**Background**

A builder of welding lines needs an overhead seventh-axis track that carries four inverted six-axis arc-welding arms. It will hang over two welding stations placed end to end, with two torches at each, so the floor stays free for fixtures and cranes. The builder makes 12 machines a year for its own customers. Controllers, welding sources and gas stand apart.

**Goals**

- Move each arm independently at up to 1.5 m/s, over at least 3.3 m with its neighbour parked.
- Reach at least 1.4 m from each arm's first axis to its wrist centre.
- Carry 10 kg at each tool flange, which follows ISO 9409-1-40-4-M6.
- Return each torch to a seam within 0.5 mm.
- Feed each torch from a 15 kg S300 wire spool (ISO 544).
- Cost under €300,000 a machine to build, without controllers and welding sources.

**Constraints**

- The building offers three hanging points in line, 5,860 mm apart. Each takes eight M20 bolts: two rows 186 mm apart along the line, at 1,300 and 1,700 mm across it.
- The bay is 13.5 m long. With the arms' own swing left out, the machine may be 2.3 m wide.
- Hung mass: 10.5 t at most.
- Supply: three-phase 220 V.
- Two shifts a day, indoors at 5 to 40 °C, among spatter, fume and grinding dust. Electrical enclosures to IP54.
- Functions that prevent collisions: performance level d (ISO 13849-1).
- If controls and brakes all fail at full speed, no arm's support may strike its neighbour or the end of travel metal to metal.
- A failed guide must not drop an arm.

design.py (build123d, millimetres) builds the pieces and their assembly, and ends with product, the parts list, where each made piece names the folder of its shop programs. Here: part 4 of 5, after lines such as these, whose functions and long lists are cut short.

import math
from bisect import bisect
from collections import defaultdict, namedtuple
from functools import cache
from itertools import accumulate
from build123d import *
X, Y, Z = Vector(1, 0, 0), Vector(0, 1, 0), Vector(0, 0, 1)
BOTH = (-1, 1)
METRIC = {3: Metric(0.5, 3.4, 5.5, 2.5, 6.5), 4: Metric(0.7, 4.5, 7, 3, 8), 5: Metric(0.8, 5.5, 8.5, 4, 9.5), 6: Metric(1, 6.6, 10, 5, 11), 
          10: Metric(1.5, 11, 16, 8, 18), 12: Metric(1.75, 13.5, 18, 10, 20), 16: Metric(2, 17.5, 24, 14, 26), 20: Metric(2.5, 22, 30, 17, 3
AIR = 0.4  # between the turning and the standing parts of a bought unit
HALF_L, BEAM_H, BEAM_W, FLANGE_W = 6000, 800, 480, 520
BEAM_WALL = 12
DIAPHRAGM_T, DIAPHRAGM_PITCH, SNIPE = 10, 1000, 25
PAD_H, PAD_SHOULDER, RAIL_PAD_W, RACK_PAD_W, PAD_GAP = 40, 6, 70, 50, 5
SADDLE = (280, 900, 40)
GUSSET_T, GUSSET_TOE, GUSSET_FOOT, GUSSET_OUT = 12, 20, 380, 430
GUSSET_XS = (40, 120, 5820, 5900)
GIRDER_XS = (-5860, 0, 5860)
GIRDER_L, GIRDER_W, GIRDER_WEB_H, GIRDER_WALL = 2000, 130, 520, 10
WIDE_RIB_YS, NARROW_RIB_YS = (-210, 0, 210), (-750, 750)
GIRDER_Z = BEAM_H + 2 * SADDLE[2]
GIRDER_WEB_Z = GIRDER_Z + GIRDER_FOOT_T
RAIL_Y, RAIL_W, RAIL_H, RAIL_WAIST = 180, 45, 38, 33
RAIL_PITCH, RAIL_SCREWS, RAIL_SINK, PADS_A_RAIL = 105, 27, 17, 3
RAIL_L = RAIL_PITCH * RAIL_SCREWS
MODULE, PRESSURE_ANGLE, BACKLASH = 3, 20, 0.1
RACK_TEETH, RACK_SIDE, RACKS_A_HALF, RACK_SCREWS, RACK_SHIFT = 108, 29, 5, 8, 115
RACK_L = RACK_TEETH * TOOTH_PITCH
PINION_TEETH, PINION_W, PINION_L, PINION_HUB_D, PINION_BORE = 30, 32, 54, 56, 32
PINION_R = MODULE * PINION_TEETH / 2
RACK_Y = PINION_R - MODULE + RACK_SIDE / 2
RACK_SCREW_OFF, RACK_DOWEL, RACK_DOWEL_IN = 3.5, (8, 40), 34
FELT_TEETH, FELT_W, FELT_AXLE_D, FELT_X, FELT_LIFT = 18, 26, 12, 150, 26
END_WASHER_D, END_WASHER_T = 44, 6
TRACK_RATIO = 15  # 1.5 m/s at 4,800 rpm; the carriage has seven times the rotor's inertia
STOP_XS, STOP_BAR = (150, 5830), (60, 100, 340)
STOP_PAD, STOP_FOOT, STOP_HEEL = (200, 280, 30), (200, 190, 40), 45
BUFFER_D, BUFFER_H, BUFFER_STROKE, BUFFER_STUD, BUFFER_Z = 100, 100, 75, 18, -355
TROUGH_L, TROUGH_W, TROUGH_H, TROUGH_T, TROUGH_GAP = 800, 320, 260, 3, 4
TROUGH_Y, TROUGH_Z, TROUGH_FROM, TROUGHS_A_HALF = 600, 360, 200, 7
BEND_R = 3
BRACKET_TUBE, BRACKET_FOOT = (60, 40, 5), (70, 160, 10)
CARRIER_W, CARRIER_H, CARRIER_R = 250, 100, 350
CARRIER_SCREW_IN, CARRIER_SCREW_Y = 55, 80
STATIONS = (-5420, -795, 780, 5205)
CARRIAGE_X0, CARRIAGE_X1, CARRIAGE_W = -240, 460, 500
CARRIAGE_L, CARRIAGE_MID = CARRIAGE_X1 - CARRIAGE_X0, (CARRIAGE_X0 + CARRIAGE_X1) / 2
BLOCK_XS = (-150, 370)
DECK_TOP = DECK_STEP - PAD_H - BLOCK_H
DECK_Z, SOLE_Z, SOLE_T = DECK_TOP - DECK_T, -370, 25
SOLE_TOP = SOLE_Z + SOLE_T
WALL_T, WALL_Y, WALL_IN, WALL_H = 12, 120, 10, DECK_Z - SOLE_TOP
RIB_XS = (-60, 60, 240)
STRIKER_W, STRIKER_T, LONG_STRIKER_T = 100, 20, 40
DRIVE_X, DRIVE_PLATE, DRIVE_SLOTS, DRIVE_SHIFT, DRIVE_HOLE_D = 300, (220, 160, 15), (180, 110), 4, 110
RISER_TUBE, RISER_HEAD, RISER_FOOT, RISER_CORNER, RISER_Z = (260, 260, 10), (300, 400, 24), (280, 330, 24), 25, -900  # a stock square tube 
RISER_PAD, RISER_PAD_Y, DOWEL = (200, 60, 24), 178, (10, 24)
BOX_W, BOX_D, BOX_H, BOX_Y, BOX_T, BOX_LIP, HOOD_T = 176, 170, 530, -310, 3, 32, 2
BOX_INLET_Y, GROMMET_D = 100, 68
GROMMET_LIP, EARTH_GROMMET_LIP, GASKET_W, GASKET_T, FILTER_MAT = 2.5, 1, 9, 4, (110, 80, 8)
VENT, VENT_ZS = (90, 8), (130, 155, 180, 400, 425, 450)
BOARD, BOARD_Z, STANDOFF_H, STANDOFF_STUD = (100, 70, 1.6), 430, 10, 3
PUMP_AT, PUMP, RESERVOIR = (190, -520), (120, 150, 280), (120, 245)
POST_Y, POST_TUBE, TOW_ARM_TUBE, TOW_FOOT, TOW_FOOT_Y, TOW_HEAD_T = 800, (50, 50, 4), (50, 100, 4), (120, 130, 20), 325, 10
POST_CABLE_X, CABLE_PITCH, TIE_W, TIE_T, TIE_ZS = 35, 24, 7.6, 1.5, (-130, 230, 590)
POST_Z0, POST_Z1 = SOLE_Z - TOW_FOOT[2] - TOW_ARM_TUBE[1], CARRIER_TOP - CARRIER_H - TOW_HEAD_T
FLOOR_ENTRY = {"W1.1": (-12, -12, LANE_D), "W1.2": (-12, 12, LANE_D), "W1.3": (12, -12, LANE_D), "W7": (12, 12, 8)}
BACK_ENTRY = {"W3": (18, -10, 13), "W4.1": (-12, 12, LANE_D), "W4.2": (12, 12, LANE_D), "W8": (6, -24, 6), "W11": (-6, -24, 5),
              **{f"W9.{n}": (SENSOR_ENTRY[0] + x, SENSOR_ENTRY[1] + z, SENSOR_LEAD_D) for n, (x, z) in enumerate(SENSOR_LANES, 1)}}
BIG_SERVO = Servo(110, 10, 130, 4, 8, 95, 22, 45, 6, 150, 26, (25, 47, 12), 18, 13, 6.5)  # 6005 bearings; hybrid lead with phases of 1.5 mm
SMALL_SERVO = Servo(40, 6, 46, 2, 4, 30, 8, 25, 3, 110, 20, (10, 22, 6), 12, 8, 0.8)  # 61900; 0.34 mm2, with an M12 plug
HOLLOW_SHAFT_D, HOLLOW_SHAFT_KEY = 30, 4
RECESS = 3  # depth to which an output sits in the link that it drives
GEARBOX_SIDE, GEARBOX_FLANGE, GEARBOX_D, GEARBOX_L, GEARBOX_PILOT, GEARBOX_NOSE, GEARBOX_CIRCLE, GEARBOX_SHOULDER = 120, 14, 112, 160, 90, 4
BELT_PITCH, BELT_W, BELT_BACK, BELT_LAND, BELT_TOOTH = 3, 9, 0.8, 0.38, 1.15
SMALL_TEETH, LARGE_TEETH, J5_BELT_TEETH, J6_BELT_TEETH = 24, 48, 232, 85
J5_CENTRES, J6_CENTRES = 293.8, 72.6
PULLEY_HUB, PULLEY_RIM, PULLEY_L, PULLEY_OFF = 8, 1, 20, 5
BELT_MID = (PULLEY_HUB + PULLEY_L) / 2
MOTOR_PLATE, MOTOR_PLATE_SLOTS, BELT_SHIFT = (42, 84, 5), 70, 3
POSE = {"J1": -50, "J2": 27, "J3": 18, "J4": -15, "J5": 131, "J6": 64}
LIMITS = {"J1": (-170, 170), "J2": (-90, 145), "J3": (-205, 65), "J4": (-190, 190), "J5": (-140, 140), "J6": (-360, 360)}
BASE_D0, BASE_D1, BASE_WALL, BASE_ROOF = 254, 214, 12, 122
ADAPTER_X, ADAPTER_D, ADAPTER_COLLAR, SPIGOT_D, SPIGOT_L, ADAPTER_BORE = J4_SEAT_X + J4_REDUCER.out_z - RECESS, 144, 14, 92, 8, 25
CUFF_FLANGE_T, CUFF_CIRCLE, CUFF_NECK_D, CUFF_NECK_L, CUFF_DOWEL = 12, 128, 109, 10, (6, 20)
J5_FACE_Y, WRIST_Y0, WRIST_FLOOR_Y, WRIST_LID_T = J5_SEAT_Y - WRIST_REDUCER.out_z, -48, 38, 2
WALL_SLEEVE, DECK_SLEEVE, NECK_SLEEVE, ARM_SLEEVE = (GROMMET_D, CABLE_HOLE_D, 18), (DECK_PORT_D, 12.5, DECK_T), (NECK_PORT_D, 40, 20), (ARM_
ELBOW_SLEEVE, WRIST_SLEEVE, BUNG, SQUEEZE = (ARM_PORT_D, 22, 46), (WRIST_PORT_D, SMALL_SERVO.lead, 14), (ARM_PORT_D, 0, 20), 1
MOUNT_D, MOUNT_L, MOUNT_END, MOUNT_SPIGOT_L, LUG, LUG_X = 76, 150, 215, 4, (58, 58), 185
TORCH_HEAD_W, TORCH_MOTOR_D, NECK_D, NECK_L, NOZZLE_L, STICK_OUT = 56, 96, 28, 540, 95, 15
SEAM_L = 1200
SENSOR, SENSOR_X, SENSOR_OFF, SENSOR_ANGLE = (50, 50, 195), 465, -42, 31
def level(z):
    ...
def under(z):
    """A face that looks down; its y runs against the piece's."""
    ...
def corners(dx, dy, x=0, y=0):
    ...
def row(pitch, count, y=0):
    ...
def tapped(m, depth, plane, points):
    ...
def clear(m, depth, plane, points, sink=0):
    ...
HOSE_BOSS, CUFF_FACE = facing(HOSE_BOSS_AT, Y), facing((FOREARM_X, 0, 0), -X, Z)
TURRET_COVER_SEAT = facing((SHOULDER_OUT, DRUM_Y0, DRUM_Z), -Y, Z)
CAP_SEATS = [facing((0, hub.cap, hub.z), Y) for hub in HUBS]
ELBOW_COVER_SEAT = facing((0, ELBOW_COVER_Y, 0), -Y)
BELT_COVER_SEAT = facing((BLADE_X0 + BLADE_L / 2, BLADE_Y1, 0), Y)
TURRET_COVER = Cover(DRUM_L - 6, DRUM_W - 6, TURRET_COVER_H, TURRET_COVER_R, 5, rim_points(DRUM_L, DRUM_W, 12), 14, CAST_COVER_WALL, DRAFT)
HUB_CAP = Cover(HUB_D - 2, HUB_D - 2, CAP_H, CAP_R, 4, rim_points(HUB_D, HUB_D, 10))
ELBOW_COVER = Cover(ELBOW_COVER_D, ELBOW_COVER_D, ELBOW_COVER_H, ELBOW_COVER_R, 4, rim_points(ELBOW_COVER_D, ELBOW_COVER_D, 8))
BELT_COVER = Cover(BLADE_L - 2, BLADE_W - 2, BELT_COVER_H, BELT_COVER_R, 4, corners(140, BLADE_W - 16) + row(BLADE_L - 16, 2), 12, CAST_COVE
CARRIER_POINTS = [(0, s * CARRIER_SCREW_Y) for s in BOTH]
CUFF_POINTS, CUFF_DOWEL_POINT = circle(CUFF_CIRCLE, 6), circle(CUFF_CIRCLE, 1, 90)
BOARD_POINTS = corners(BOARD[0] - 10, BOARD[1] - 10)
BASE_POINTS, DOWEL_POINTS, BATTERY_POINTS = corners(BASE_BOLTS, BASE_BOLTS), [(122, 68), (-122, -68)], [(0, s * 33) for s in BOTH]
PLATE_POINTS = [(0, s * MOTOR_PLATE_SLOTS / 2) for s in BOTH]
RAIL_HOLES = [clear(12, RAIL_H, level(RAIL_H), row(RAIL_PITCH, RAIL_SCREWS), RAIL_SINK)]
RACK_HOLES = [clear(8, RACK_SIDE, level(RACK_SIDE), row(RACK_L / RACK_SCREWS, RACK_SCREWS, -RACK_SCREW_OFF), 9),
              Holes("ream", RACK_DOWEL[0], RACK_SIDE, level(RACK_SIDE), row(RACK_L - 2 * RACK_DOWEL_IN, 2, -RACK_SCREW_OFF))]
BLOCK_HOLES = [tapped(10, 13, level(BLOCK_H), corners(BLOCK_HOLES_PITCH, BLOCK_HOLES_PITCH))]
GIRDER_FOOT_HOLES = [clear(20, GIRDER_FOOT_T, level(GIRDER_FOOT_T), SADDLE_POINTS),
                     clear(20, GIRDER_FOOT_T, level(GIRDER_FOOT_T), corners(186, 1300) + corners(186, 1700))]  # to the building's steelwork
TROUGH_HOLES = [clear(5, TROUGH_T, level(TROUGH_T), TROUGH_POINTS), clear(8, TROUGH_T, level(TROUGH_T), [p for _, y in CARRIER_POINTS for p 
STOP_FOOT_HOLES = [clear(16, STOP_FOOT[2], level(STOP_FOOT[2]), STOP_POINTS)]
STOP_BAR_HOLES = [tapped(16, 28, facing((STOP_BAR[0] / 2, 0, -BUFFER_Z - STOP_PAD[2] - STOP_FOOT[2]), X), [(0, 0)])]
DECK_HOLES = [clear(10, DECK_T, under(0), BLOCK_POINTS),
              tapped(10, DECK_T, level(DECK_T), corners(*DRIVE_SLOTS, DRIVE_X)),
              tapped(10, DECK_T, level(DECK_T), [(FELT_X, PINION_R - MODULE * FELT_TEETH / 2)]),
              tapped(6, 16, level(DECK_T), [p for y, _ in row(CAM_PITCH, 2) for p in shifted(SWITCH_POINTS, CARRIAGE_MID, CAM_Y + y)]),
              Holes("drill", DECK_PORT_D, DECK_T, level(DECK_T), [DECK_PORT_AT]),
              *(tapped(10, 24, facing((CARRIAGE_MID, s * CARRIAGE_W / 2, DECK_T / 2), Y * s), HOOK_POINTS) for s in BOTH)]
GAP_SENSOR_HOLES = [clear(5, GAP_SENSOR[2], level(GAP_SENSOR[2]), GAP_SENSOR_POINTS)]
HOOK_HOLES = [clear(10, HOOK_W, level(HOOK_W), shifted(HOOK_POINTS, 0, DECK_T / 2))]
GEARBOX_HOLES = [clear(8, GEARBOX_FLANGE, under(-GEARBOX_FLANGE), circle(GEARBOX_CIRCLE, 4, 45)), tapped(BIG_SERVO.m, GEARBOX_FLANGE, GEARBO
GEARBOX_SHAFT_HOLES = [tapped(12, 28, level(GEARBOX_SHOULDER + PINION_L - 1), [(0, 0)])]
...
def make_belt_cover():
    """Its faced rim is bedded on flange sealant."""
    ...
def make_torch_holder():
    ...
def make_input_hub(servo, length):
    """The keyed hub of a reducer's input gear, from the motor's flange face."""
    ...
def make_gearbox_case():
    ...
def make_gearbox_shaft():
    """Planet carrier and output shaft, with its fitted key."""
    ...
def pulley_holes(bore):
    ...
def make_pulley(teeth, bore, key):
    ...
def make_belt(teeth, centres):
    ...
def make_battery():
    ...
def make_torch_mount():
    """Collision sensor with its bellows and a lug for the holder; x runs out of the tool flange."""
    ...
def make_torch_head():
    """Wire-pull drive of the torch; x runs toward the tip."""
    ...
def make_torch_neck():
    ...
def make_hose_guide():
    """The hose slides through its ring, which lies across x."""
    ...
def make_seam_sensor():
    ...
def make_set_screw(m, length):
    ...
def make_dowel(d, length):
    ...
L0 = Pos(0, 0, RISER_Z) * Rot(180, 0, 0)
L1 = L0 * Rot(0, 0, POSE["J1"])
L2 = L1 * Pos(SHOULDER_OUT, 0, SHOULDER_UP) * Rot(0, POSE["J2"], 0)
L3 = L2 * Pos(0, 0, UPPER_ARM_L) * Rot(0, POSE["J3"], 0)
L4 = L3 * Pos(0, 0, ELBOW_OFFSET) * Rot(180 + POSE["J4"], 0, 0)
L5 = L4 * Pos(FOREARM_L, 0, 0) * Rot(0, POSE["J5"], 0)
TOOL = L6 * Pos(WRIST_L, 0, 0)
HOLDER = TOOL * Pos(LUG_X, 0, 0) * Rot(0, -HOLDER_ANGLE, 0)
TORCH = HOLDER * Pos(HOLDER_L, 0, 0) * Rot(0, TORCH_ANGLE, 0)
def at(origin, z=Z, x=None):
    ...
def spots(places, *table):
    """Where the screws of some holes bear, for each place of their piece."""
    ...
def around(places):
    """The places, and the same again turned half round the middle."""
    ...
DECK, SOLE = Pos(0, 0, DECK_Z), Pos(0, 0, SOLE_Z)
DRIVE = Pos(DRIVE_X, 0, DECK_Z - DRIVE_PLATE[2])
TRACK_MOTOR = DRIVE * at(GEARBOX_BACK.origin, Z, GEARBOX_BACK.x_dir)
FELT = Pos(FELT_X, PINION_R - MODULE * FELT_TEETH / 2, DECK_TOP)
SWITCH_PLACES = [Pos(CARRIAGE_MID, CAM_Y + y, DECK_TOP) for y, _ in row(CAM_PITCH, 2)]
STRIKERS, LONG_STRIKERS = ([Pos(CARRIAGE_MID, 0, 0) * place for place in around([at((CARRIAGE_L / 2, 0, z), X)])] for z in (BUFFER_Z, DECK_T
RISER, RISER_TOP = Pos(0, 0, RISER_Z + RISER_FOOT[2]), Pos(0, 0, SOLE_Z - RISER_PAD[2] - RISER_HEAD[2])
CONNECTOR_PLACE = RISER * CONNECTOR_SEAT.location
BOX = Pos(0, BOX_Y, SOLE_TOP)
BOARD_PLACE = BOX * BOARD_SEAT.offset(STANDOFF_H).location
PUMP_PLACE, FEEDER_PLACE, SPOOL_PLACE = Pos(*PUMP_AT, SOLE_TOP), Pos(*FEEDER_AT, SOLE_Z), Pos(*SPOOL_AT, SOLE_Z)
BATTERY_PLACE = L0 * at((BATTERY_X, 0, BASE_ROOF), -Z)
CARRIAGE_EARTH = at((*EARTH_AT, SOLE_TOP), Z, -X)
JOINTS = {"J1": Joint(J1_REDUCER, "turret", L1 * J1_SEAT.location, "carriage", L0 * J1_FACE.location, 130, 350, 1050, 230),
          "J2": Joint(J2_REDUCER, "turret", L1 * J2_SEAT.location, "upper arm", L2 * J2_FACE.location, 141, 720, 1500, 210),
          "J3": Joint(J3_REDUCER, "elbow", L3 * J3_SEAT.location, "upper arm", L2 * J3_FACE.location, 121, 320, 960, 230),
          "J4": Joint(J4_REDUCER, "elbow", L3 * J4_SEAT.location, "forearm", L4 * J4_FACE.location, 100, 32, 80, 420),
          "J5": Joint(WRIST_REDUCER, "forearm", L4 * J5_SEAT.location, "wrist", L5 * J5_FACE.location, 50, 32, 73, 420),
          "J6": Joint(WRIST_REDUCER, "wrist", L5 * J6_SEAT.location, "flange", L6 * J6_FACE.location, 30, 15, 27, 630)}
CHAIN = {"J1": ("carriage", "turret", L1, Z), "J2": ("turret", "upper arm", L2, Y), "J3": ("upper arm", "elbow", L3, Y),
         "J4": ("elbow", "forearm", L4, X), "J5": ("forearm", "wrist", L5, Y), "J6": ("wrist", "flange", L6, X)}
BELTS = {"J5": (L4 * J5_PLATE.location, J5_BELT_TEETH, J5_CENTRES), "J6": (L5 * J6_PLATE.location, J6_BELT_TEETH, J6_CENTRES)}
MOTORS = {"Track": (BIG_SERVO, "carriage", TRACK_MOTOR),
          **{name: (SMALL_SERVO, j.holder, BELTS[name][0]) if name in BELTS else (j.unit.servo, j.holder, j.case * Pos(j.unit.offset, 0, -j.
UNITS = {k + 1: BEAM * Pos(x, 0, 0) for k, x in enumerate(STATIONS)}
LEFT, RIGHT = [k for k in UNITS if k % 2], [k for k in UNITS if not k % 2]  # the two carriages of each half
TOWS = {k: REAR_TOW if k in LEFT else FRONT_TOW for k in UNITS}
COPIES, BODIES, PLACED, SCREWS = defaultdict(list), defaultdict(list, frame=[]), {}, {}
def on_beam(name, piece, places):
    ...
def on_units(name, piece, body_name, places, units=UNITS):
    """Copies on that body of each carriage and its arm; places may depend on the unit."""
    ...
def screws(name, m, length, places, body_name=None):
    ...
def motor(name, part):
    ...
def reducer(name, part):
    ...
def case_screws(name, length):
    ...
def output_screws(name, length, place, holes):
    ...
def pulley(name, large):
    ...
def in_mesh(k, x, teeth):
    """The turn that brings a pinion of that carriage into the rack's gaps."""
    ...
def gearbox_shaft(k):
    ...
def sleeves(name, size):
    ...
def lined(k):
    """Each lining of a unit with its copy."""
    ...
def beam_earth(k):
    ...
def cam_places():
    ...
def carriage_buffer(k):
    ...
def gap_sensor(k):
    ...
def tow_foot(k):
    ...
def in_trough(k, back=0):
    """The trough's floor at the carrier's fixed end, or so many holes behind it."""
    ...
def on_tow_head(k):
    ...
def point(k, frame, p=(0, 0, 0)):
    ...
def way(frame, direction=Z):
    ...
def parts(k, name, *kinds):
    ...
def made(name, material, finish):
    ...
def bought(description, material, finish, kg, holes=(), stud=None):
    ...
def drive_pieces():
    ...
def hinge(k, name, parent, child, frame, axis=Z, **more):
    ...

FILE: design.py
def track_range(k):
    """From the buffer on the beam to the neighbour's, when that stands at its own."""
    reach = STOP_BAR[0] / 2 + BUFFER_H
    low, high = sorted(math.copysign(x, STATIONS[k - 1]) for x in (STOP_XS[0] + reach, STOP_XS[1] - reach))
    neighbour = CARRIAGE_L + 2 * (LONG_STRIKER_T + BUFFER_H)
    return [low - CARRIAGE_X0 + STRIKER_T + neighbour * (k % 2 == 0) - STATIONS[k - 1], high - CARRIAGE_X1 - STRIKER_T - neighbour * (k % 2) - STATIONS[k - 1]]


def joints(k):
    other = k + 1 if k in LEFT else k - 1
    found = [{"name": f"track {k}", "type": "slide", "on": "frame", "moves": f"carriage {k}", "at": point(k, Pos(0, RAIL_Y, DECK_TOP)), "axis": list(X), "range": track_range(k),
              "after": {f"track {other}": track_range(other)[k in LEFT]}},
             hinge(k, "pinion", "carriage", "pinion", DRIVE), hinge(k, "Track rotor", "carriage", "Track rotor", TRACK_MOTOR), hinge(k, "felt pinion", "carriage", "felt pinion", FELT * Pos(0, 0, FELT_LIFT))]
    for name, (parent, child, frame, axis) in CHAIN.items():
        found.append(hinge(k, name, parent, child, frame, axis, range=[v - POSE[name] for v in LIMITS[name]]) | {"at": point(k, JOINTS[name].face)})
    for name, j in JOINTS.items():
        found.append(hinge(k, f"{name} rotor", j.holder, f"{name} rotor", MOTORS[name][2]))
        if name in BELTS:
            found.append(hinge(k, f"{name} input", j.holder, f"{name} input", j.case) | {"axis": way(MOTORS[name][2])})
    return found


def nearest(copies, others, kind):
    """Joins each copy to the nearest of the others."""
    return [[copy, min(others, key=lambda other: (PLACED[other].location.position - PLACED[copy].location.position).length), kind] for copy in copies]


def fittings(k):
    pairs = {"press": [("Clinch nut", "Box chassis"), ("Grommet", "Box chassis"), ("Floor grommet", "Box chassis"),
                       ("Base dowel", "Base"), ("Riser dowel", "Riser head"), ("Cuff dowel", "Forearm adapter")],  # dowels are m6 in H7, drawn at their nominal size
             "glue": [("J1 guard tube", "Base"), ("J4 guard tube", "Forearm adapter"), ("Guard tube", "Wrist housing"), ("Box gasket", "Box chassis"), ("Filter mat", "Box hood")],
             "tie": [("Cable tie", "Tow post")]}
    return [*(join for kind, names in pairs.items() for name, host in names for join in nearest(COPIES[name, k], COPIES[host, k], kind)),
            *(join for lining, copy in lined(k) for join in nearest([copy], COPIES[lining.host, k], "press"))]


def stops(k):
    end = {1: 3, 2: 2, 3: 0, 4: 1}[k]
    found = [{"joint": f"track {k}", "at": track_range(k)[k in RIGHT], "between": [*COPIES["Short striker", k], COPIES["End buffer rubber"][end]]}]
    pair = COPIES["Carriage buffer rubber", k - (k in RIGHT)] + COPIES["Carriage buffer rubber", k + (k in LEFT)]
    return found + [{"joint": f"track {k}", "at": track_range(k)[k in LEFT], "between": pair}]


def couples(k):
    def rack(x):
        # A pinion rolls along all the racks of its half; the one that it stands in is named for them
        return min(COPIES["Rack"], key=lambda copy: abs(PLACED[copy].location.position.X - STATIONS[k - 1] - x))

    found = [{"follows": f"pinion {k}", "drive": f"track {k}", "ratio": math.degrees(1 / PINION_R), "between": [*COPIES["Pinion", k], rack(DRIVE_X)]},
             {"follows": f"felt pinion {k}", "drive": f"track {k}", "ratio": math.degrees(2 / (MODULE * FELT_TEETH)), "between": [*COPIES["Felt pinion", k], rack(FELT_X)]},
             {"follows": f"Track rotor {k}", "drive": f"pinion {k}", "ratio": TRACK_RATIO, "between": parts(k, "Track gearbox", "input", "shaft"), "unit": True}]
    for name, j in JOINTS.items():
        moved = "case" if j.holder == CHAIN[name][1] else "output"
        found.append({"follows": f"{name} {'input' if name in BELTS else 'rotor'} {k}", "drive": f"{name} {k}", "ratio": -j.ratio, "between": parts(k, f"{name} reducer", "input", moved), "unit": True})
    for n, name in enumerate(BELTS):
        found.append({"follows": f"{name} rotor {k}", "drive": f"{name} input {k}", "between": [COPIES["Small pulley", k][n], COPIES["Large pulley", k][n]], "belt": COPIES[f"{name} belt", k][0]})
    return found


def drives(k):
    # The track's rated thrust holds up to 3,000 rpm, 0.94 m/s, and its 2 kW from there on; the amplifier limits the peak to what the gearbox bears
    track = {"joint": f"track {k}", "by": parts(k, "Track motor", "stator", "rotor"), "rated": 2000, "peak": 4000, "speed": 1500, "brake": True}
    return [track] + [{"joint": f"{name} {k}", "by": parts(k, f"{name} motor", "stator", "rotor"), "rated": j.rated, "peak": j.peak, "speed": j.speed, "brake": True} for name, j in JOINTS.items()]


def scene(seconds, travel, *angles, **more):
    move = {f"track {k}": travel if k in LEFT else -travel for k in UNITS}
    return {"move": move | {f"{name} {k}": angle - POSE[name] for k in UNITS for name, angle in zip(POSE, angles)}, "seconds": seconds, **more}


def show():
    def at_seam(seconds, travel, side, **more):
        return scene(seconds, travel, 90 * side, -20, 51, 0, 78, 0, **more)

    def raised(seconds, travel, side):
        return scene(seconds, travel, 60 * side, 6, 65, 30 * side, 133, -70 * side)

    return [raised(0.5, 0, -1), at_seam(0.6, 0, -1), at_seam(1.6, SEAM_L, -1, steady=True), raised(0.6, SEAM_L, -1), raised(0.8, SEAM_L, 1),
            at_seam(0.6, SEAM_L, 1), at_seam(1.6, 0, 1, steady=True), raised(0.6, 0, 1), scene(0.9, 0, *POSE.values())]


S355, DC01, C45 = "structural steel S355", "steel DC01", "steel C45"
IRON, ALLOY, CAST_ALLOY = "cast iron", "aluminium 6061-T6", "aluminium A356"
GREY, LIGHT_GREY, TEAL, YELLOW, BLACK, WHITE, BLUE = "#56535a paint", "#8e9295 paint", "#198377 paint", "#d2cc28 paint", "#1c1c1c paint", "#dcd9de paint", "#565e9d plastic"

if __name__ == "__main__":
    girders = [Pos(x, 0, GIRDER_WEB_Z) for x in GIRDER_XS]
    rails, rail_pads = ([at((s * HALF_L / 2 + x, y * RAIL_Y, z), -Z) for s in BOTH for y in BOTH for x, _ in row(RAIL_L / n, 2 * n)] for n, z in ((1, -PAD_H), (PADS_A_RAIL, 0)))
    rack_pads = [at((s * HALF_L / 2 + RACK_SHIFT + x, RACK_Y, 0), -Z) for s in BOTH for x, _ in row(RACK_L, RACKS_A_HALF)]
    racks = [pad * Pos(0, 0, PAD_H) for pad in rack_pads]
    brackets = around([at((s * (TROUGH_FROM + n * TROUGH_L), -BEAM_W / 2, TROUGH_Z - BRACKET_TUBE[1] / 2), -Y) for s in BOTH for n in range(TROUGHS_A_HALF + 1)])
    troughs = around([Pos(s * (TROUGH_FROM + (n + 0.5) * TROUGH_L), -TROUGH_Y, TROUGH_Z) for s in BOTH for n in range(TROUGHS_A_HALF)])
    stop_pads = around([at((x + toward * STOP_HEEL, 0, 0), -Z, -X * toward) for x, toward in zip(STOP_XS, BOTH)])
    stop_feet = [pad * Pos(0, 0, STOP_PAD[2]) for pad in stop_pads]
    stop_bars = [foot * Pos(STOP_HEEL, 0, STOP_FOOT[2]) for foot in stop_feet]
    middle = Pos(CARRIAGE_MID, 0, 0)
    hooks = [middle * place for place in around([at((0, CARRIAGE_W / 2, DECK_Z), Y, -X)])]
    hand_cover = RISER * HAND_COVER_SEAT.location
    turret_cover, hub_caps = L1 * TURRET_COVER_SEAT.location, [L2 * plane.location for plane in CAP_SEATS]
    elbow_cover, belt_cover, wrist_lid = L3 * ELBOW_COVER_SEAT.location, L4 * BELT_COVER_SEAT.location, L5 * WRIST_LID_SEAT.location
    adapter, tool_flange = JOINTS["J4"].face * Pos(0, 0, -RECESS), JOINTS["J6"].face * Pos(0, 0, -RECESS)
    holder, sensor = HOLDER * at((0, -LUG[1] / 2, 0), -Y), TORCH * Pos(SENSOR_X, 0, 0)
    hose_guide, earth_lug = L3 * HOSE_BOSS.location, make_earth_lug()
    carrier_end, under_trough = make_carrier_end(), clear(8, TROUGH_T, under(-TROUGH_T), CARRIER_POINTS)
    small_pulley, large_pulley, motor_plate = make_pulley(SMALL_TEETH, SMALL_SERVO.shaft, SMALL_SERVO.key), make_pulley(LARGE_TEETH, HOLLOW_SHAFT_D, HOLLOW_SHAFT_KEY), make_motor_plate()

    assembly = Compound(children=[
        *on_beam("Beam flange", make_beam_flange(), [Pos(s * HALF_L / 2, 0, z) for z in (0, BEAM_H - BEAM_WALL) for s in BOTH]),  # Beam flange
        *on_beam("Beam web", make_beam_web(), around([at((s * HALF_L / 2, BEAM_WALL - BEAM_W / 2, BEAM_H / 2), -Y) for s in BOTH])),  # Beam web
        *on_beam("Diaphragm", make_diaphragm(), [at((x - DIAPHRAGM_T / 2, 0, BEAM_H / 2), X) for x in range(DIAPHRAGM_PITCH - HALF_L, HALF_L, DIAPHRAGM_PITCH)]),  # Diaphragm
        *on_beam("End plate", make_end_plate(), around([at((HALF_L, 0, BEAM_H / 2), X)])),  # End plate
        *on_beam("Rail pad", make_rail_pad(), rail_pads),  # Rail pad
        *on_beam("Rack pad", make_rack_pad(), rack_pads),  # Rack pad
        *on_beam("Switch cam", make_switch_cam(), cam_places()),  # Switch cam
        *on_beam("Saddle", make_saddle(), [Pos(x, 0, BEAM_H) for x in GIRDER_XS]),  # Saddle
        *on_beam("Beam gusset", make_beam_gusset(), around([at((s * x - GUSSET_T / 2, 0, 0), X) for s in BOTH for x in GUSSET_XS])),  # Beam gusset
        *on_beam("Bracket foot", make_bracket_foot(), [place * Pos(0, BRACKET_TUBE[1] / 2 + WALL_IN - BRACKET_FOOT[1] / 2, 0) for place in brackets]),  # Bracket foot
        *on_beam("Bracket arm", make_bracket_arm(), [place * Pos(0, 0, BRACKET_FOOT[2]) for place in brackets]),  # Bracket arm
        *on_beam("Girder sole", make_girder_sole(), [Pos(x, 0, GIRDER_Z - SADDLE[2]) for x in GIRDER_XS]),  # Girder sole
        *on_beam("Girder foot", make_girder_foot(), [Pos(x, 0, GIRDER_Z) for x in GIRDER_XS]),  # Girder foot
        *on_beam("Girder web", make_girder_web(), [g * place for g in girders for place in around([at((GIRDER_W / 2 - GIRDER_WALL, 0, 0), X)])]),  # Girder web
        *on_beam("Girder end", make_girder_end(), [g * place for g in girders for place in around([at((0, GIRDER_L / 2 - 4 * GIRDER_WALL, GIRDER_WEB_H / 2), Y)])]),  # Girder end
        *on_beam("Girder top", make_girder_top(), [g * Pos(0, 0, GIRDER_WEB_H) for g in girders]),  # Girder top
        *on_beam("Wide rib", make_wide_rib(), [g * place for g in girders for place in around([at((GIRDER_W / 2, y + GUSSET_T / 2, 0), -Y) for y in WIDE_RIB_YS])]),  # Wide rib
        *on_beam("Narrow rib", make_narrow_rib(), [g * place for g in girders for place in around([at((GIRDER_W / 2, y + GUSSET_T / 2, 0), -Y) for y in NARROW_RIB_YS])]),  # Narrow rib
        *screws("Girder screw", 20, 110, spots([Pos(x, 0, GIRDER_Z) for x in GIRDER_XS], GIRDER_FOOT_HOLES[0])),  # Girder screw
        *on_beam("Rail", make_rail(), rails),  # Rail
        *screws("Rail screw", 12, 35, spots(rails, *RAIL_HOLES)),  # Rail screw
        *on_beam("Rack", make_rack(), racks),  # Rack
        *screws("Rack screw", 8, 35, spots(racks, RACK_HOLES[0])),  # Rack screw
        *on_beam("Rack dowel", make_dowel(*RACK_DOWEL), [spot * Pos(0, 0, -RACK_DOWEL[1]) for spot in spots(racks, RACK_HOLES[1])]),  # Rack dowel
        *on_beam("Trough", make_trough(), troughs),  # Trough
        *screws("Trough screw", 5, 8, spots(troughs, TROUGH_HOLES[0])),  # Trough screw
        *on_beam("Stop pad", make_stop_pad(), stop_pads),  # Stop pad
        *on_beam("Stop foot", make_stop_foot(), stop_feet),  # Stop foot
        *on_beam("Stop bar", make_stop_bar(), stop_bars),  # Stop bar
        *screws("Stop screw", 16, 65, spots(stop_feet, *STOP_FOOT_HOLES)),  # Stop screw
        *on_beam("End buffer plate", make_buffer_plate(), spots(stop_bars, *STOP_BAR_HOLES)),  # End buffer plate
        *on_beam("End buffer rubber", make_buffer_rubber(), spots(stop_bars, *STOP_BAR_HOLES)),  # End buffer rubber
        *on_units("Carrier end", carrier_end, "frame", in_trough),  # Carrier end
        *on_units("Carrier end", carrier_end, "carriage", on_tow_head),  # Carrier end
        *screws("Carrier fixed screw", 8, 12, lambda k: spots(in_trough(k), under_trough), "frame"),  # Carrier fixed screw
        *on_units("Supply socket", make_supply_socket(), "frame", lambda k: in_trough(k, 1)),  # Supply socket
        *screws("Socket screw", 8, 12, lambda k: spots(in_trough(k, 1), under_trough), "frame"),  # Socket screw
        *on_units("Guide block", make_guide_block(), "carriage", [at((x, s * RAIL_Y, -PAD_H), -Z) for x in BLOCK_XS for s in BOTH]),  # Guide block
        *on_units("Deck", make_deck(), "carriage", DECK),  # Deck
        *on_units("Sole", make_sole(), "carriage", SOLE),  # Sole
        *on_units("Side wall", make_side_wall(), "carriage", [at((0, y, SOLE_TOP), -Y) for y in (WALL_Y, WALL_T - WALL_Y)]),  # Side wall
        *on_units("End wall", make_end_wall(), "carriage", [middle * place for place in around([at((CARRIAGE_L / 2 - WALL_IN - WALL_T, 0, SOLE_TOP + WALL_H / 2), X)])]),  # End wall
        *on_units("Carriage rib", make_carriage_rib(), "carriage", [at((x - s * WALL_T / 2, s * WALL_Y, SOLE_TOP), X * s, Y * s) for s in BOTH[::-1] for x in RIB_XS]),  # Carriage rib
        *on_units("Short striker", make_short_striker(), "carriage", lambda k: STRIKERS[k in LEFT]),  # Short striker
        *on_units("Long striker", make_long_striker(), "carriage", lambda k: LONG_STRIKERS[k in RIGHT]),  # Long striker
        *on_units("Carriage buffer plate", make_buffer_plate(), "carriage", carriage_buffer),  # Carriage buffer plate
        *on_units("Carriage buffer rubber", make_buffer_rubber(), "carriage", carriage_buffer),  # Carriage buffer rubber
        *on_units("Gap sensor", make_gap_sensor(), "carriage", gap_sensor),  # Gap sensor
        *screws("Gap sensor screw", 5, 40, lambda k: spots(gap_sensor(k), *GAP_SENSOR_HOLES), "carriage"),  # Gap sensor screw
        *screws("Block screw", 10, 35, spots(DECK, DECK_HOLES[0]), "carriage"),  # Block screw
        *on_units("Catch hook", make_catch_hook(), "carriage", hooks),  # Catch hook
        *screws("Hook screw", 10, 50, spots(hooks, *HOOK_HOLES), "carriage"),  # Hook screw
        *on_units("Drive plate", make_drive_plate(), "carriage", DRIVE),  # Drive plate
        *screws("Drive screw", 10, 35, spots(DRIVE, clear(10, DRIVE_PLATE[2], under(0), corners(*DRIVE_SLOTS))), "carriage"),  # Drive screw
        *on_units("Track gearbox case", make_gearbox_case(), "carriage", DRIVE),  # Track gearbox case
        *on_units("Track gearbox shaft", make_gearbox_shaft(), "pinion", gearbox_shaft),  # Track gearbox shaft
        *on_units("Track gearbox input", make_input_hub(BIG_SERVO, GEARBOX_L - 60 - AIR), "Track rotor", TRACK_MOTOR),  # Track gearbox input
        *screws("Gearbox screw", 8, 25, spots(DRIVE, GEARBOX_HOLES[0]), "carriage"),  # Gearbox screw
        *motor("Track", "stator"),  # Track motor stator
        *motor("Track", "rotor"),  # Track motor rotor
        *motor("Track", "bearing"),  # Track motor bearing
        *motor("Track", "brake"),  # Track motor brake
        *motor("Track", "encoder"),  # Track motor encoder
        *motor("Track", "screw"),  # Track motor screw
        *on_units("Pinion", make_pinion(), "pinion", lambda k: gearbox_shaft(k) * Pos(0, 0, GEARBOX_SHOULDER)),  # Pinion
        *on_units("End washer", make_end_washer(), "pinion", DRIVE * Pos(0, 0, GEARBOX_SHOULDER + PINION_L)),  # End washer
        *screws("Pinion screw", 12, 30, DRIVE * Pos(0, 0, GEARBOX_SHOULDER + PINION_L + END_WASHER_T), "pinion"),  # Pinion screw
        *on_units("Felt axle", make_felt_axle(), "carriage", FELT),  # Felt axle
        *on_units("Felt pinion", make_felt_pinion(), "felt pinion", lambda k: FELT * Pos(0, 0, FELT_LIFT) * in_mesh(k, FELT_X, FELT_TEETH)),  # Felt pinion
        *on_units("Position switch", make_position_switch(), "carriage", SWITCH_PLACES),  # Position switch
        *screws("Switch screw", 6, 20, spots(SWITCH_PLACES, *SWITCH_HOLES), "carriage"),  # Switch screw
        *sleeves("Deck sleeve", DECK_SLEEVE),  # Deck sleeve
        *on_units("Riser pad", make_riser_pad(), "carriage", [at((0, s * RISER_PAD_Y, SOLE_Z), -Z) for s in BOTH]),  # Riser pad
        *on_units("Riser head", make_riser_head(), "carriage", RISER_TOP),  # Riser head
        *on_units("Riser tube", make_riser_tube(), "carriage", RISER),  # Riser tube
        *on_units("Riser foot", make_riser_foot(), "carriage", Pos(0, 0, RISER_Z)),  # Riser foot
        *screws("Riser screw", 16, 45, spots(RISER_TOP, RISER_HEAD_HOLES[0]), "carriage"),  # Riser screw
        *on_units("Riser dowel", make_dowel(*DOWEL), "carriage", [spot * Pos(0, 0, -DOWEL[1] / 2) for spot in spots(RISER_TOP, RISER_HEAD_HOLES[1])]),  # Riser dowel
        *on_units("Arm socket", make_arm_socket(), "carriage", CONNECTOR_PLACE),  # Arm socket
        *screws("Arm socket screw", 6, 16, spots(CONNECTOR_PLACE, *CONNECTOR_HOLES), "carriage"),  # Arm socket screw
        *on_units("Arm plug", make_arm_plug(), "carriage", CONNECTOR_PLACE),  # Arm plug
        *on_units("Hand cover", make_hand_cover(), "carriage", hand_cover),  # Hand cover
        *screws("Hand cover screw", 6, 12, spots(hand_cover, *HAND_COVER_HOLES), "carriage"),  # Hand cover screw
        *on_units("Box chassis", make_box_chassis(), "carriage", BOX),  # Box chassis
        *on_units("Box gasket", make_box_gasket(), "carriage", [BOX * Pos(x, 0, 0) for x, _ in row(BOX_W - 2 * BEND_R + GASKET_T, 2)]),  # Box gasket
        *on_units("Floor grommet", make_grommet(GROMMET_D, GROMMET_LIP, FLOOR_ENTRY.values()), "carriage", spots(BOX, CHASSIS_HOLES[-2])),  # Floor grommet
        *on_units("Grommet", make_grommet(GROMMET_D, GROMMET_LIP, BACK_ENTRY.values()), "carriage", spots(BOX, CHASSIS_HOLES[-1])),  # Grommet
        *sleeves("Wall sleeve", WALL_SLEEVE),  # Wall sleeve
        *on_units("Clinch nut", make_clinch_nut(), "carriage", spots(BOX, *CHASSIS_HOLES[2:4])),  # Clinch nut
        *on_units("Earth lug", earth_lug, "carriage", CARRIAGE_EARTH),  # Earth lug
        *screws("Earth screw", 6, 10, CARRIAGE_EARTH * Pos(0, 0, 1), "carriage"),  # Earth screw
        *on_units("Earth grommet", make_grommet(METRIC[8].clear, EARTH_GROMMET_LIP, [(0, 0, 5)]), "frame", lambda k: in_trough(k, 2) * Pos(0, -TOWS[k].side * CARRIER_SCREW_Y, 0)),  # Earth grommet
        *on_units("Earth lug", earth_lug, "frame", beam_earth),  # Earth lug
        *screws("Earth screw", 6, 10, lambda k: beam_earth(k) * Pos(0, 0, 1), "frame"),  # Earth screw
        *screws("Box screw", 6, 16, spots(BOX, CHASSIS_HOLES[0]), "carriage"),  # Box screw
        *on_units("Box hood", make_box_hood(), "carriage", BOX),  # Box hood
        *on_units("Filter mat", make_filter_mat(), "carriage", [BOX * at((s * BOX_W / 2, -BOX_D / 2, z), -X * s) for s in BOTH for z in VENT_ZS[1::3]]),  # Filter mat
        *screws("Hood screw", 5, 8, spots(BOX, *HOOD_HOLES), "carriage"),  # Hood screw
        *on_units("Terminal rail", make_terminal_rail(), "carriage", BOX * TERMINALS_SEAT.location),  # Terminal rail
        *screws("Terminal rail screw", 5, 8, spots(BOX * TERMINALS_SEAT.location, *TERMINAL_HOLES), "carriage"),  # Terminal rail screw
        *on_units("Standoff", make_standoff(), "carriage", spots(BOX, CHASSIS_HOLES[1])),  # Standoff
        *on_units("Limit board", make_limit_board(), "carriage", BOARD_PLACE),  # Limit board
        *screws("Board screw", 3, 6, [BOARD_PLACE * Pos(x, y, BOARD[2]) for x, y in BOARD_POINTS], "carriage"),  # Board screw
        *on_units("Grease pump", make_grease_pump(), "carriage", PUMP_PLACE),  # Grease pump
        *on_units("Grease reservoir", make_grease_reservoir(), "carriage", PUMP_PLACE * Pos(0, 0, PUMP[2])),  # Grease reservoir
        *screws("Pump screw", 8, 20, spots(PUMP_PLACE, *PUMP_HOLES), "carriage"),  # Pump screw
        *on_units("Feeder case", make_feeder_case(), "carriage", FEEDER_PLACE),  # Feeder case
        *on_units("Feeder drive", make_feeder_drive(), "carriage", FEEDER_PLACE),  # Feeder drive
        *screws("Feeder screw", 8, 20, spots(FEEDER_PLACE, *FEEDER_HOLES), "carriage"),  # Feeder screw
        *on_units("Spool case", make_spool_case(), "carriage", SPOOL_PLACE),  # Spool case
        *screws("Spool screw", 8, 20, spots(SPOOL_PLACE, *FEEDER_HOLES), "carriage"),  # Spool screw
        *on_units("Tow foot", make_tow_foot(), "carriage", tow_foot),  # Tow foot

        *on_units("Tow arm", make_tow_arm(), "carriage", lambda k: at((TOWS[k].post, TOWS[k].side * (POST_Y - POST_TUBE[1] / 2), POST_Z0 + TOW_ARM_TUBE[1] / 2), -Y * TOWS[k].side)),  # Tow arm
        *on_units("Tow post", make_tow_post(), "carriage", lambda k: Pos(TOWS[k].post, TOWS[k].side * POST_Y, POST_Z0)),  # Tow post
        *on_units("Cable tie", make_cable_tie(), "carriage", lambda k: [Pos(TOWS[k].post, TOWS[k].side * POST_Y, z) for z in TIE_ZS]),  # Cable tie
        *on_units("Rear tow head", make_rear_tow_head(), "carriage", Pos(0, 0, POST_Z1), LEFT),  # Rear tow head
        *on_units("Front tow head", make_front_tow_head(), "carriage", Pos(0, 0, POST_Z1), RIGHT),  # Front tow head
        *screws("Tow screw", 10, 40, lambda k: spots(tow_foot(k), *TOW_FOOT_HOLES), "carriage"),  # Tow screw
        *screws("Carrier moving screw", 8, 20, lambda k: spots(Pos(0, 0, POST_Z1), *tow_head_holes(TOWS[k])), "carriage"),  # Carrier moving screw
        *on_units("Base", make_base(), "carriage", L0),  # Base
        *screws("Base screw", 16, 45, spots(L0, BASE_HOLES[3]), "carriage"),  # Base screw
        *on_units("Base dowel", make_dowel(*DOWEL), "carriage", [L0 * Pos(x, y, -DOWEL[1] / 2) for x, y in DOWEL_POINTS]),  # Base dowel
        *on_units("J1 guard tube", make_j1_guard_tube(), "carriage", L0 * under(BASE_ROOF).location),  # J1 guard tube
        *on_units("Battery", make_battery(), "carriage", BATTERY_PLACE),  # Battery
        *screws("Battery screw", 5, 16, spots(BATTERY_PLACE, *BATTERY_HOLES), "carriage"),  # Battery screw
        *reducer("J1", "case"),  # J1 reducer case
        *reducer("J1", "output"),  # J1 reducer output
        *reducer("J1", "bearing"),  # J1 reducer bearing
        *reducer("J1", "seal"),  # J1 reducer seal
        *reducer("J1", "input"),  # J1 reducer input
        *motor("J1", "stator"),  # J1 motor stator
        *motor("J1", "rotor"),  # J1 motor rotor
        *motor("J1", "bearing"),  # J1 motor bearing
        *motor("J1", "brake"),  # J1 motor brake
        *motor("J1", "encoder"),  # J1 motor encoder
        *motor("J1", "screw"),  # J1 motor screw
        *case_screws("J1", 30),  # J1 case screw
        *output_screws("J1", 40, L0, BASE_HOLES[0]),  # J1 output screw
        *on_units("Turret", make_turret(), "turret", L1),  # Turret
        *on_units("Turret cover", make_turret_cover(), "turret", turret_cover),  # Turret cover
        *screws("Turret cover screw", 5, 16, spots(turret_cover, *cover_holes(TURRET_COVER)), "turret"),  # Turret cover screw
        *reducer("J2", "case"),  # J2 reducer case
        *reducer("J2", "output"),  # J2 reducer output
        *reducer("J2", "bearing"),  # J2 reducer bearing
        *reducer("J2", "seal"),  # J2 reducer seal
        *reducer("J2", "input"),  # J2 reducer input
        *motor("J2", "stator"),  # J2 motor stator
        *motor("J2", "rotor"),  # J2 motor rotor
        *motor("J2", "bearing"),  # J2 motor bearing
        *motor("J2", "brake"),  # J2 motor brake
        *motor("J2", "encoder"),  # J2 motor encoder
        *motor("J2", "screw"),  # J2 motor screw
        *case_screws("J2", 30),  # J2 case screw
        *output_screws("J2", 35, L2, HUB_HOLES[0][0]),  # J2 output screw
        *on_units("Upper arm", make_upper_arm(), "upper arm", L2),  # Upper arm
        *on_units("Hub cap", make_hub_cap(), "upper arm", hub_caps),  # Hub cap
        *screws("Hub cap screw", 4, 12, spots(hub_caps, *cover_holes(HUB_CAP)), "upper arm"),  # Hub cap screw
        *reducer("J3", "case"),  # J3 reducer case
        *reducer("J3", "output"),  # J3 reducer output
        *reducer("J3", "bearing"),  # J3 reducer bearing
        *reducer("J3", "seal"),  # J3 reducer seal
        *reducer("J3", "input"),  # J3 reducer input
        *motor("J3", "stator"),  # J3 motor stator
        *motor("J3", "rotor"),  # J3 motor rotor
        *motor("J3", "bearing"),  # J3 motor bearing
        *motor("J3", "brake"),  # J3 motor brake
        *motor("J3", "encoder"),  # J3 motor encoder
        *motor("J3", "screw"),  # J3 motor screw
        *case_screws("J3", 25),  # J3 case screw
        *output_screws("J3", 35, L2, HUB_HOLES[1][0]),  # J3 output screw
        *on_units("Elbow", make_elbow(), "elbow", L3),  # Elbow
        *on_units("Elbow cover", make_elbow_cover(), "elbow", elbow_cover),  # Elbow cover
        *screws("Elbow cover screw", 4, 12, spots(elbow_cover, *cover_holes(ELBOW_COVER)), "elbow"),  # Elbow cover screw
        *reducer("J4", "case"),  # J4 reducer case
        *reducer("J4", "output"),  # J4 reducer output
        *reducer("J4", "bearing"),  # J4 reducer bearing
        *reducer("J4", "seal"),  # J4 reducer seal
        *reducer("J4", "input"),  # J4 reducer input
        *motor("J4", "stator"),  # J4 motor stator
        *motor("J4", "rotor"),  # J4 motor rotor
        *motor("J4", "bearing"),  # J4 motor bearing
        *motor("J4", "brake"),  # J4 motor brake
        *motor("J4", "encoder"),  # J4 motor encoder
        *motor("J4", "screw"),  # J4 motor screw
        *case_screws("J4", 20),  # J4 case screw
        *output_screws("J4", 25, adapter, ADAPTER_HOLES[0]),  # J4 output screw
        *on_units("Forearm adapter", make_forearm_adapter(), "forearm", adapter),  # Forearm adapter
        *on_units("Forearm", make_forearm(), "forearm", L4),  # Forearm
        *screws("Cuff screw", 6, 25, spots(L4, CUFF_HOLES[0]), "forearm"),  # Cuff screw
        *on_units("Cuff dowel", make_dowel(*CUFF_DOWEL), "forearm", adapter * Pos(*CUFF_DOWEL_POINT[0], ADAPTER_COLLAR - CUFF_DOWEL[1] / 2)),  # Cuff dowel
        *on_units("J4 guard tube", make_j4_guard_tube(), "forearm", adapter * Pos(0, 0, ADAPTER_COLLAR + SPIGOT_L)),  # J4 guard tube
        *on_units("Belt cover", make_belt_cover(), "forearm", belt_cover),  # Belt cover
        *screws("Belt cover screw", 4, 12, spots(belt_cover, *cover_holes(BELT_COVER)), "forearm"),  # Belt cover screw
        *reducer("J5", "case"),  # J5 reducer case
        *reducer("J5", "output"),  # J5 reducer output
        *reducer("J5", "bearing"),  # J5 reducer bearing
        *reducer("J5", "seal"),  # J5 reducer seal
        *reducer("J5", "input"),  # J5 reducer input
        *motor("J5", "stator"),  # J5 motor stator
        *motor("J5", "rotor"),  # J5 motor rotor
        *motor("J5", "bearing"),  # J5 motor bearing
        *motor("J5", "brake"),  # J5 motor brake
        *motor("J5", "encoder"),  # J5 motor encoder
        *motor("J5", "screw"),  # J5 motor screw
        *case_screws("J5", 16),  # J5 case screw
        *output_screws("J5", 20, L5, WRIST_HOLES[0]),  # J5 output screw
        *on_units("Motor plate", motor_plate, "forearm", BELTS["J5"][0]),  # Motor plate
        *screws("Motor plate screw", 4, 12, spots(BELTS["J5"][0], clear(4, MOTOR_PLATE[2], level(MOTOR_PLATE[2]), PLATE_POINTS)), "forearm"),  # Motor plate screw
        *on_units("Small pulley", small_pulley, "J5 rotor", pulley("J5", False)),  # Small pulley
        *on_units("Small pulley screw", make_set_screw(3, 4), "J5 rotor", spots(pulley("J5", False), *pulley_holes(SMALL_SERVO.shaft))),  # Small pulley screw
        *on_units("Large pulley", large_pulley, "J5 input", pulley("J5", True)),  # Large pulley
        *on_units("Large pulley screw", make_set_screw(4, 4), "J5 input", spots(pulley("J5", True), *pulley_holes(HOLLOW_SHAFT_D))),  # Large pulley screw
        *on_units("J5 belt", make_belt(J5_BELT_TEETH, J5_CENTRES), "forearm", BELTS["J5"][0] * Pos(0, 0, PULLEY_OFF + BELT_MID)),  # J5 belt
        *on_units("Wrist housing", make_wrist_housing(), "wrist", L5),  # Wrist housing
        *on_units("Wrist lid", make_wrist_lid(), "wrist", wrist_lid),  # Wrist lid
        *screws("Wrist lid screw", 4, 10, spots(wrist_lid, *WRIST_LID_HOLES), "wrist"),  # Wrist lid screw
        *reducer("J6", "case"),  # J6 reducer case
        *reducer("J6", "output"),  # J6 reducer output
        *reducer("J6", "bearing"),  # J6 reducer bearing
        *reducer("J6", "seal"),  # J6 reducer seal
        *reducer("J6", "input"),  # J6 reducer input
        *motor("J6", "stator"),  # J6 motor stator
        *motor("J6", "rotor"),  # J6 motor rotor
        *motor("J6", "bearing"),  # J6 motor bearing
        *motor("J6", "brake"),  # J6 motor brake
        *motor("J6", "encoder"),  # J6 motor encoder
        *motor("J6", "screw"),  # J6 motor screw
        *case_screws("J6", 16),  # J6 case screw
        *output_screws("J6", 12, tool_flange, TOOL_FLANGE_HOLES[0]),  # J6 output screw
        *on_units("Motor plate", motor_plate, "wrist", BELTS["J6"][0]),  # Motor plate
        *screws("Motor plate screw", 4, 12, spots(BELTS["J6"][0], clear(4, MOTOR_PLATE[2], under(0), PLATE_POINTS)), "wrist"),  # Motor plate screw
        *on_units("Small pulley", small_pulley, "J6 rotor", pulley("J6", False)),  # Small pulley
        *on_units("Small pulley screw", make_set_screw(3, 4), "J6 rotor", spots(pulley("J6", False), *pulley_holes(SMALL_SERVO.shaft))),  # Small pulley screw
        *on_units("Large pulley", large_pulley, "J6 input", pulley("J6", True)),  # Large pulley
        *on_units("Large pulley screw", make_set_screw(4, 4), "J6 input", spots(pulley("J6", True), *pulley_holes(HOLLOW_SHAFT_D))),  # Large pulley screw
        *on_units("J6 belt", make_belt(J6_BELT_TEETH, J6_CENTRES), "wrist", BELTS["J6"][0] * Pos(0, 0, PULLEY_OFF + BELT_MID)),  # J6 belt
        *on_units("Tool flange", make_tool_flange(), "flange", tool_flange),  # Tool flange
        *on_units("Guard tube", make_guard_tube(), "wrist", L5 * at((0, WRIST_FLOOR_Y, 0), -Y)),  # Guard tube
        *sleeves("Neck sleeve", NECK_SLEEVE),  # Neck sleeve
        *sleeves("Arm sleeve", ARM_SLEEVE),  # Arm sleeve
        *sleeves("Elbow sleeve", ELBOW_SLEEVE),  # Elbow sleeve
        *sleeves("Wrist sleeve", WRIST_SLEEVE),  # Wrist sleeve
        *sleeves("Window bung", BUNG),  # Window bung
        *on_units("Hose guide", make_hose_guide(), "elbow", hose_guide),  # Hose guide
        *screws("Hose guide screw", 6, 20, spots(hose_guide, *HOSE_GUIDE_HOLES), "elbow"),  # Hose guide screw
        *on_units("Torch mount", make_torch_mount(), "flange", TOOL),  # Torch mount
        *screws("Mount screw", 6, 120, spots(TOOL, MOUNT_HOLES[0]), "flange"),  # Mount screw
        *on_units("Torch holder", make_torch_holder(), "flange", holder),  # Torch holder
        *screws("Holder screw", 8, 25, spots(holder, *HOLDER_HOLES), "flange"),  # Holder screw
        *on_units("Torch head", make_torch_head(), "flange", TORCH),  # Torch head
        *on_units("Torch neck", make_torch_neck(), "flange", TORCH),  # Torch neck
        *on_units("Seam sensor", make_seam_sensor(), "flange", sensor),  # Seam sensor
        *on_units("Sensor screw", make_set_screw(6, 10), "flange", sensor * at((0, -NECK_D / 2 - 10, 0), -Y)),  # Sensor screw
    ])

    families = [(S355, GREY, "Beam flange, Beam web, Diaphragm, Rail pad, Rack pad, Switch cam, Saddle, Beam gusset, Stop pad, Stop foot, Deck, Sole, Riser pad, Side wall, End wall, Carriage rib, "
                             "Short striker, Long striker, Catch hook, Tow foot, Tow arm, Tow post, Rear tow head, Front tow head"),
                (S355, LIGHT_GREY, "End plate, Girder sole, Girder foot, Girder web, Girder end, Girder top, Wide rib, Narrow rib, Stop bar"),
                (S355, BLACK, "Bracket foot, Bracket arm, Riser head, Riser tube, Riser foot"), (S355, "blackened steel", "Drive plate, Motor plate"),
                (DC01, TEAL, "Trough"), (DC01, GREY, "Box chassis, Box hood, Hand cover"),
                (C45, "blackened steel", "End washer, Tool flange"),
                (IRON, BLACK, "Base"), (IRON, YELLOW, "Turret, Upper arm, Elbow"), (CAST_ALLOY, YELLOW, "Forearm, Turret cover, Belt cover"), (ALLOY, BLACK, "Wrist housing, Wrist lid, Forearm adapter, Torch holder"),
                ("PA12", YELLOW, "Elbow cover"), ("PA12", BLACK, "Hub cap"), ("PA12", "white plastic", "J1 guard tube, J4 guard tube, Guard tube"), ("FR4", "green plastic", "Limit board")]
    guide, buffer = "profile rail and blocks size 45, 77.6 kN", f"cellular crane buffer 100 x 100, 800 J at 50 kN over {BUFFER_STROKE} of stroke, with M16 stud"
    gearbox, felt = f"two-stage planetary gearbox 120, {TRACK_RATIO} to 1, 200 N m, 5 arcmin, IP65", "felt lubricating pinion module 3, 18 teeth, on its axle"
    chain, pump = f"end link of a closed, self-supporting energy chain 250 x 100, R{CARRIER_R}, with steel inserts and strain relief", "central grease pump 24 V 40 W with five metered outlets and 2 l reservoir"
    connector = "modular heavy-duty connector 24B with inserts for six motors, 500 V 40 A, their brakes and encoders"
    feeder, torch = "four-roll MIG feed unit with gas valve and gear motor 24 V 100 W", "push-pull MIG machine torch 300 A at 60%, with steel inserts and long straight neck"

    product = {
        "name": "Overhead seventh-axis track with four inverted welding arms",
        "yearly": 12,
        "pieces": {
            **{name: made(name, material, finish) for material, finish, names in families for name in names.split(", ")},
            **{name: {"bought": size, "finish": "blackened steel"} for name, size in SCREWS.items()},
            **drive_pieces(),
            "Rail": bought(guide, "bearing steel", "blackened steel", 29.5),
            "Guide block": bought(guide, "bearing steel", "ground steel", 2.7, BLOCK_HOLES),
            "Rack": bought(f"ground rack module {MODULE}, quality 6, induction hardened, {RACK_TEETH} teeth, with ends finished for butting", C45, "blackened steel", 5.8),
            "Pinion": bought(f"ground spur pinion module {MODULE}, quality 6, case hardened, {PINION_TEETH} teeth, keyed bore {PINION_BORE}", "case-hardening steel 16MnCr5", "blackened steel", 1.65),
            **{f"{name} dowel": {"bought": "ISO2338 {}x{}".format(*size)} for name, size in (("Rack", RACK_DOWEL), ("Riser", DOWEL), ("Base", DOWEL), ("Cuff", CUFF_DOWEL))},
            **{f"{name} buffer plate": bought(buffer, "steel", "blackened steel", 0.28, stud=(16, BUFFER_STUD)) for name in ("End", "Carriage")},
            **{f"{name} buffer rubber": bought(buffer, "rubber", "black rubber", 0.5) for name in ("End", "Carriage")},
            "Carrier end": bought(chain, "PA6-GF30", BLUE, 0.9, END_LINK_HOLES),
            "Supply socket": bought("modular heavy-duty connector with power, signal, welding current and gas inserts", "aluminium", WHITE, 1.8, SOCKET_HOLES),
            "Track gearbox case": bought(gearbox, "steel", WHITE, 7.4, GEARBOX_HOLES),
            "Track gearbox shaft": bought(gearbox, "alloy steel", "bright steel", 2.4, GEARBOX_SHAFT_HOLES),
            "Track gearbox input": bought(gearbox, "alloy steel", "bright steel", 0.75),
            "Felt axle": bought(felt, "steel", "zinc steel", 0.09, stud=(10, 14)),
            "Felt pinion": bought(felt, "felt", "#b5452c felt", 0.02),
            "Position switch": bought("fail-safe inductive switch 24 V, PL e, with two self-testing outputs", "aluminium", "#2050a0 paint", 0.2),
            "Gap sensor": bought("safety laser distance sensor 24 V 2 W, PL d, with two ranges of two self-testing outputs each", "aluminium", BLACK, 0.17),
            "Box gasket": bought("self-adhesive closed-cell foam edge gasket", "foam", "black rubber", 0.002),
            "Filter mat": bought("fine dust filter mat for IP54 enclosure vents, with adhesive rim", "felt", "#303030 felt", 0.004),
            "Standoff": bought("brass board pillar M3, 10 high, with stud", "brass", "brass", 0.002, [tapped(3, 7, level(STANDOFF_H), [(0, 0)])], (3, STANDOFF_STUD)),
            "Terminal rail": bought("terminal rail with 14 six-pole plug-in terminals, 500 V 32 A, and earth clamp", "PA6 V0", "grey plastic", 0.6),
            **{name: bought(f"slit rubber cable grommet, IP54, for {leads} in a {hole} hole in {BOX_T} sheet", "rubber EPDM", "black rubber", kg)
               for name, hole, leads, kg in (("Grommet", GROMMET_D, "eight leads", 0.028), ("Floor grommet", GROMMET_D, "four leads", 0.027), ("Earth grommet", METRIC[8].clear, "one lead", 0.0003))},
            **{f"{name} sleeve": bought("slit rubber cable grommet sleeve for a {} hole, {} bore, {} long".format(*size), "rubber EPDM", "black rubber", kg)
               for name, size, kg in (("Wall", WALL_SLEEVE, 0.02), ("Deck", DECK_SLEEVE, 0.009), ("Neck", NECK_SLEEVE, 0.02), ("Arm", ARM_SLEEVE, 0.05), ("Elbow", ELBOW_SLEEVE, 0.09), ("Wrist", WRIST_SLEEVE, 0.008))},
            "Window bung": bought(f"rubber blanking bung for a {BUNG[0]} hole", "rubber EPDM", "black rubber", 0.048),
            "Clinch nut": bought("knurled self-clinching nut M5 for 3 sheet", "steel", "zinc steel", 0.001, CLINCH_NUT_HOLES),
            "Earth lug": bought("ring terminal 6 mm2 for an M6 earth screw", "copper", "tin", 0.004),
            "Cable tie": bought("cable tie 7.6 x 300", "PA6", "black plastic", 0.003) | {"flexible": True},
            "Grease pump": bought(pump, "aluminium", WHITE, 5.5),
            "Grease reservoir": bought(pump, "PC", "white plastic", 2.3),
            "Feeder case": bought(feeder, "aluminium", WHITE, 4),
            "Feeder drive": bought(feeder, "steel", BLACK, 3.5),
            "Spool case": bought("dust-tight wire spool holder with braked hub, and its 15 kg spool S300 of 1.2 welding wire", "steel", "black plastic", 18),
            "Arm socket": bought(connector, "aluminium", LIGHT_GREY, 0.5),
            "Arm plug": bought(connector, "aluminium", LIGHT_GREY, 0.45),
            "Hose guide": bought("ring guide for a torch hose, on its stem", "PA6-GF30", "black plastic", 0.15),
            "Battery": bought("lithium encoder backup battery 6 V with protection, in its holder", "ABS", "black plastic", 0.08),
            "Small pulley": bought(f"timing pulley HTD 3M, {SMALL_TEETH} teeth, 9 mm belt, bore 8", "aluminium 6061", "aluminium", 0.014, pulley_holes(SMALL_SERVO.shaft)),
            "Large pulley": bought(f"timing pulley HTD 3M, {LARGE_TEETH} teeth, 9 mm belt, bore {HOLLOW_SHAFT_D}", "aluminium 6061", "aluminium", 0.036, pulley_holes(HOLLOW_SHAFT_D)),
            "Small pulley screw": {"bought": "ISO4026 M3x4"},
            "Large pulley screw": {"bought": "ISO4026 M4x4"},
            **{f"{name} belt": bought(f"timing belt HTD 3M, 9 wide, endless, {teeth * BELT_PITCH} long, {teeth} teeth", "rubber", "black rubber", teeth * 6e-5) | {"flexible": True} for name, (_, teeth, _) in BELTS.items()},
            "Torch mount": bought("torch mount with collision sensor 24 V, ISO 9409-1-40-4-M6", "aluminium", "#9a96a0 paint", 1.3, MOUNT_HOLES),
            "Torch head": bought(torch, "PA6-GF30", "#2a222c plastic", 1.4, TORCH_HOLES),
            "Torch neck": bought(torch, "copper", "#55555a paint", 0.7),
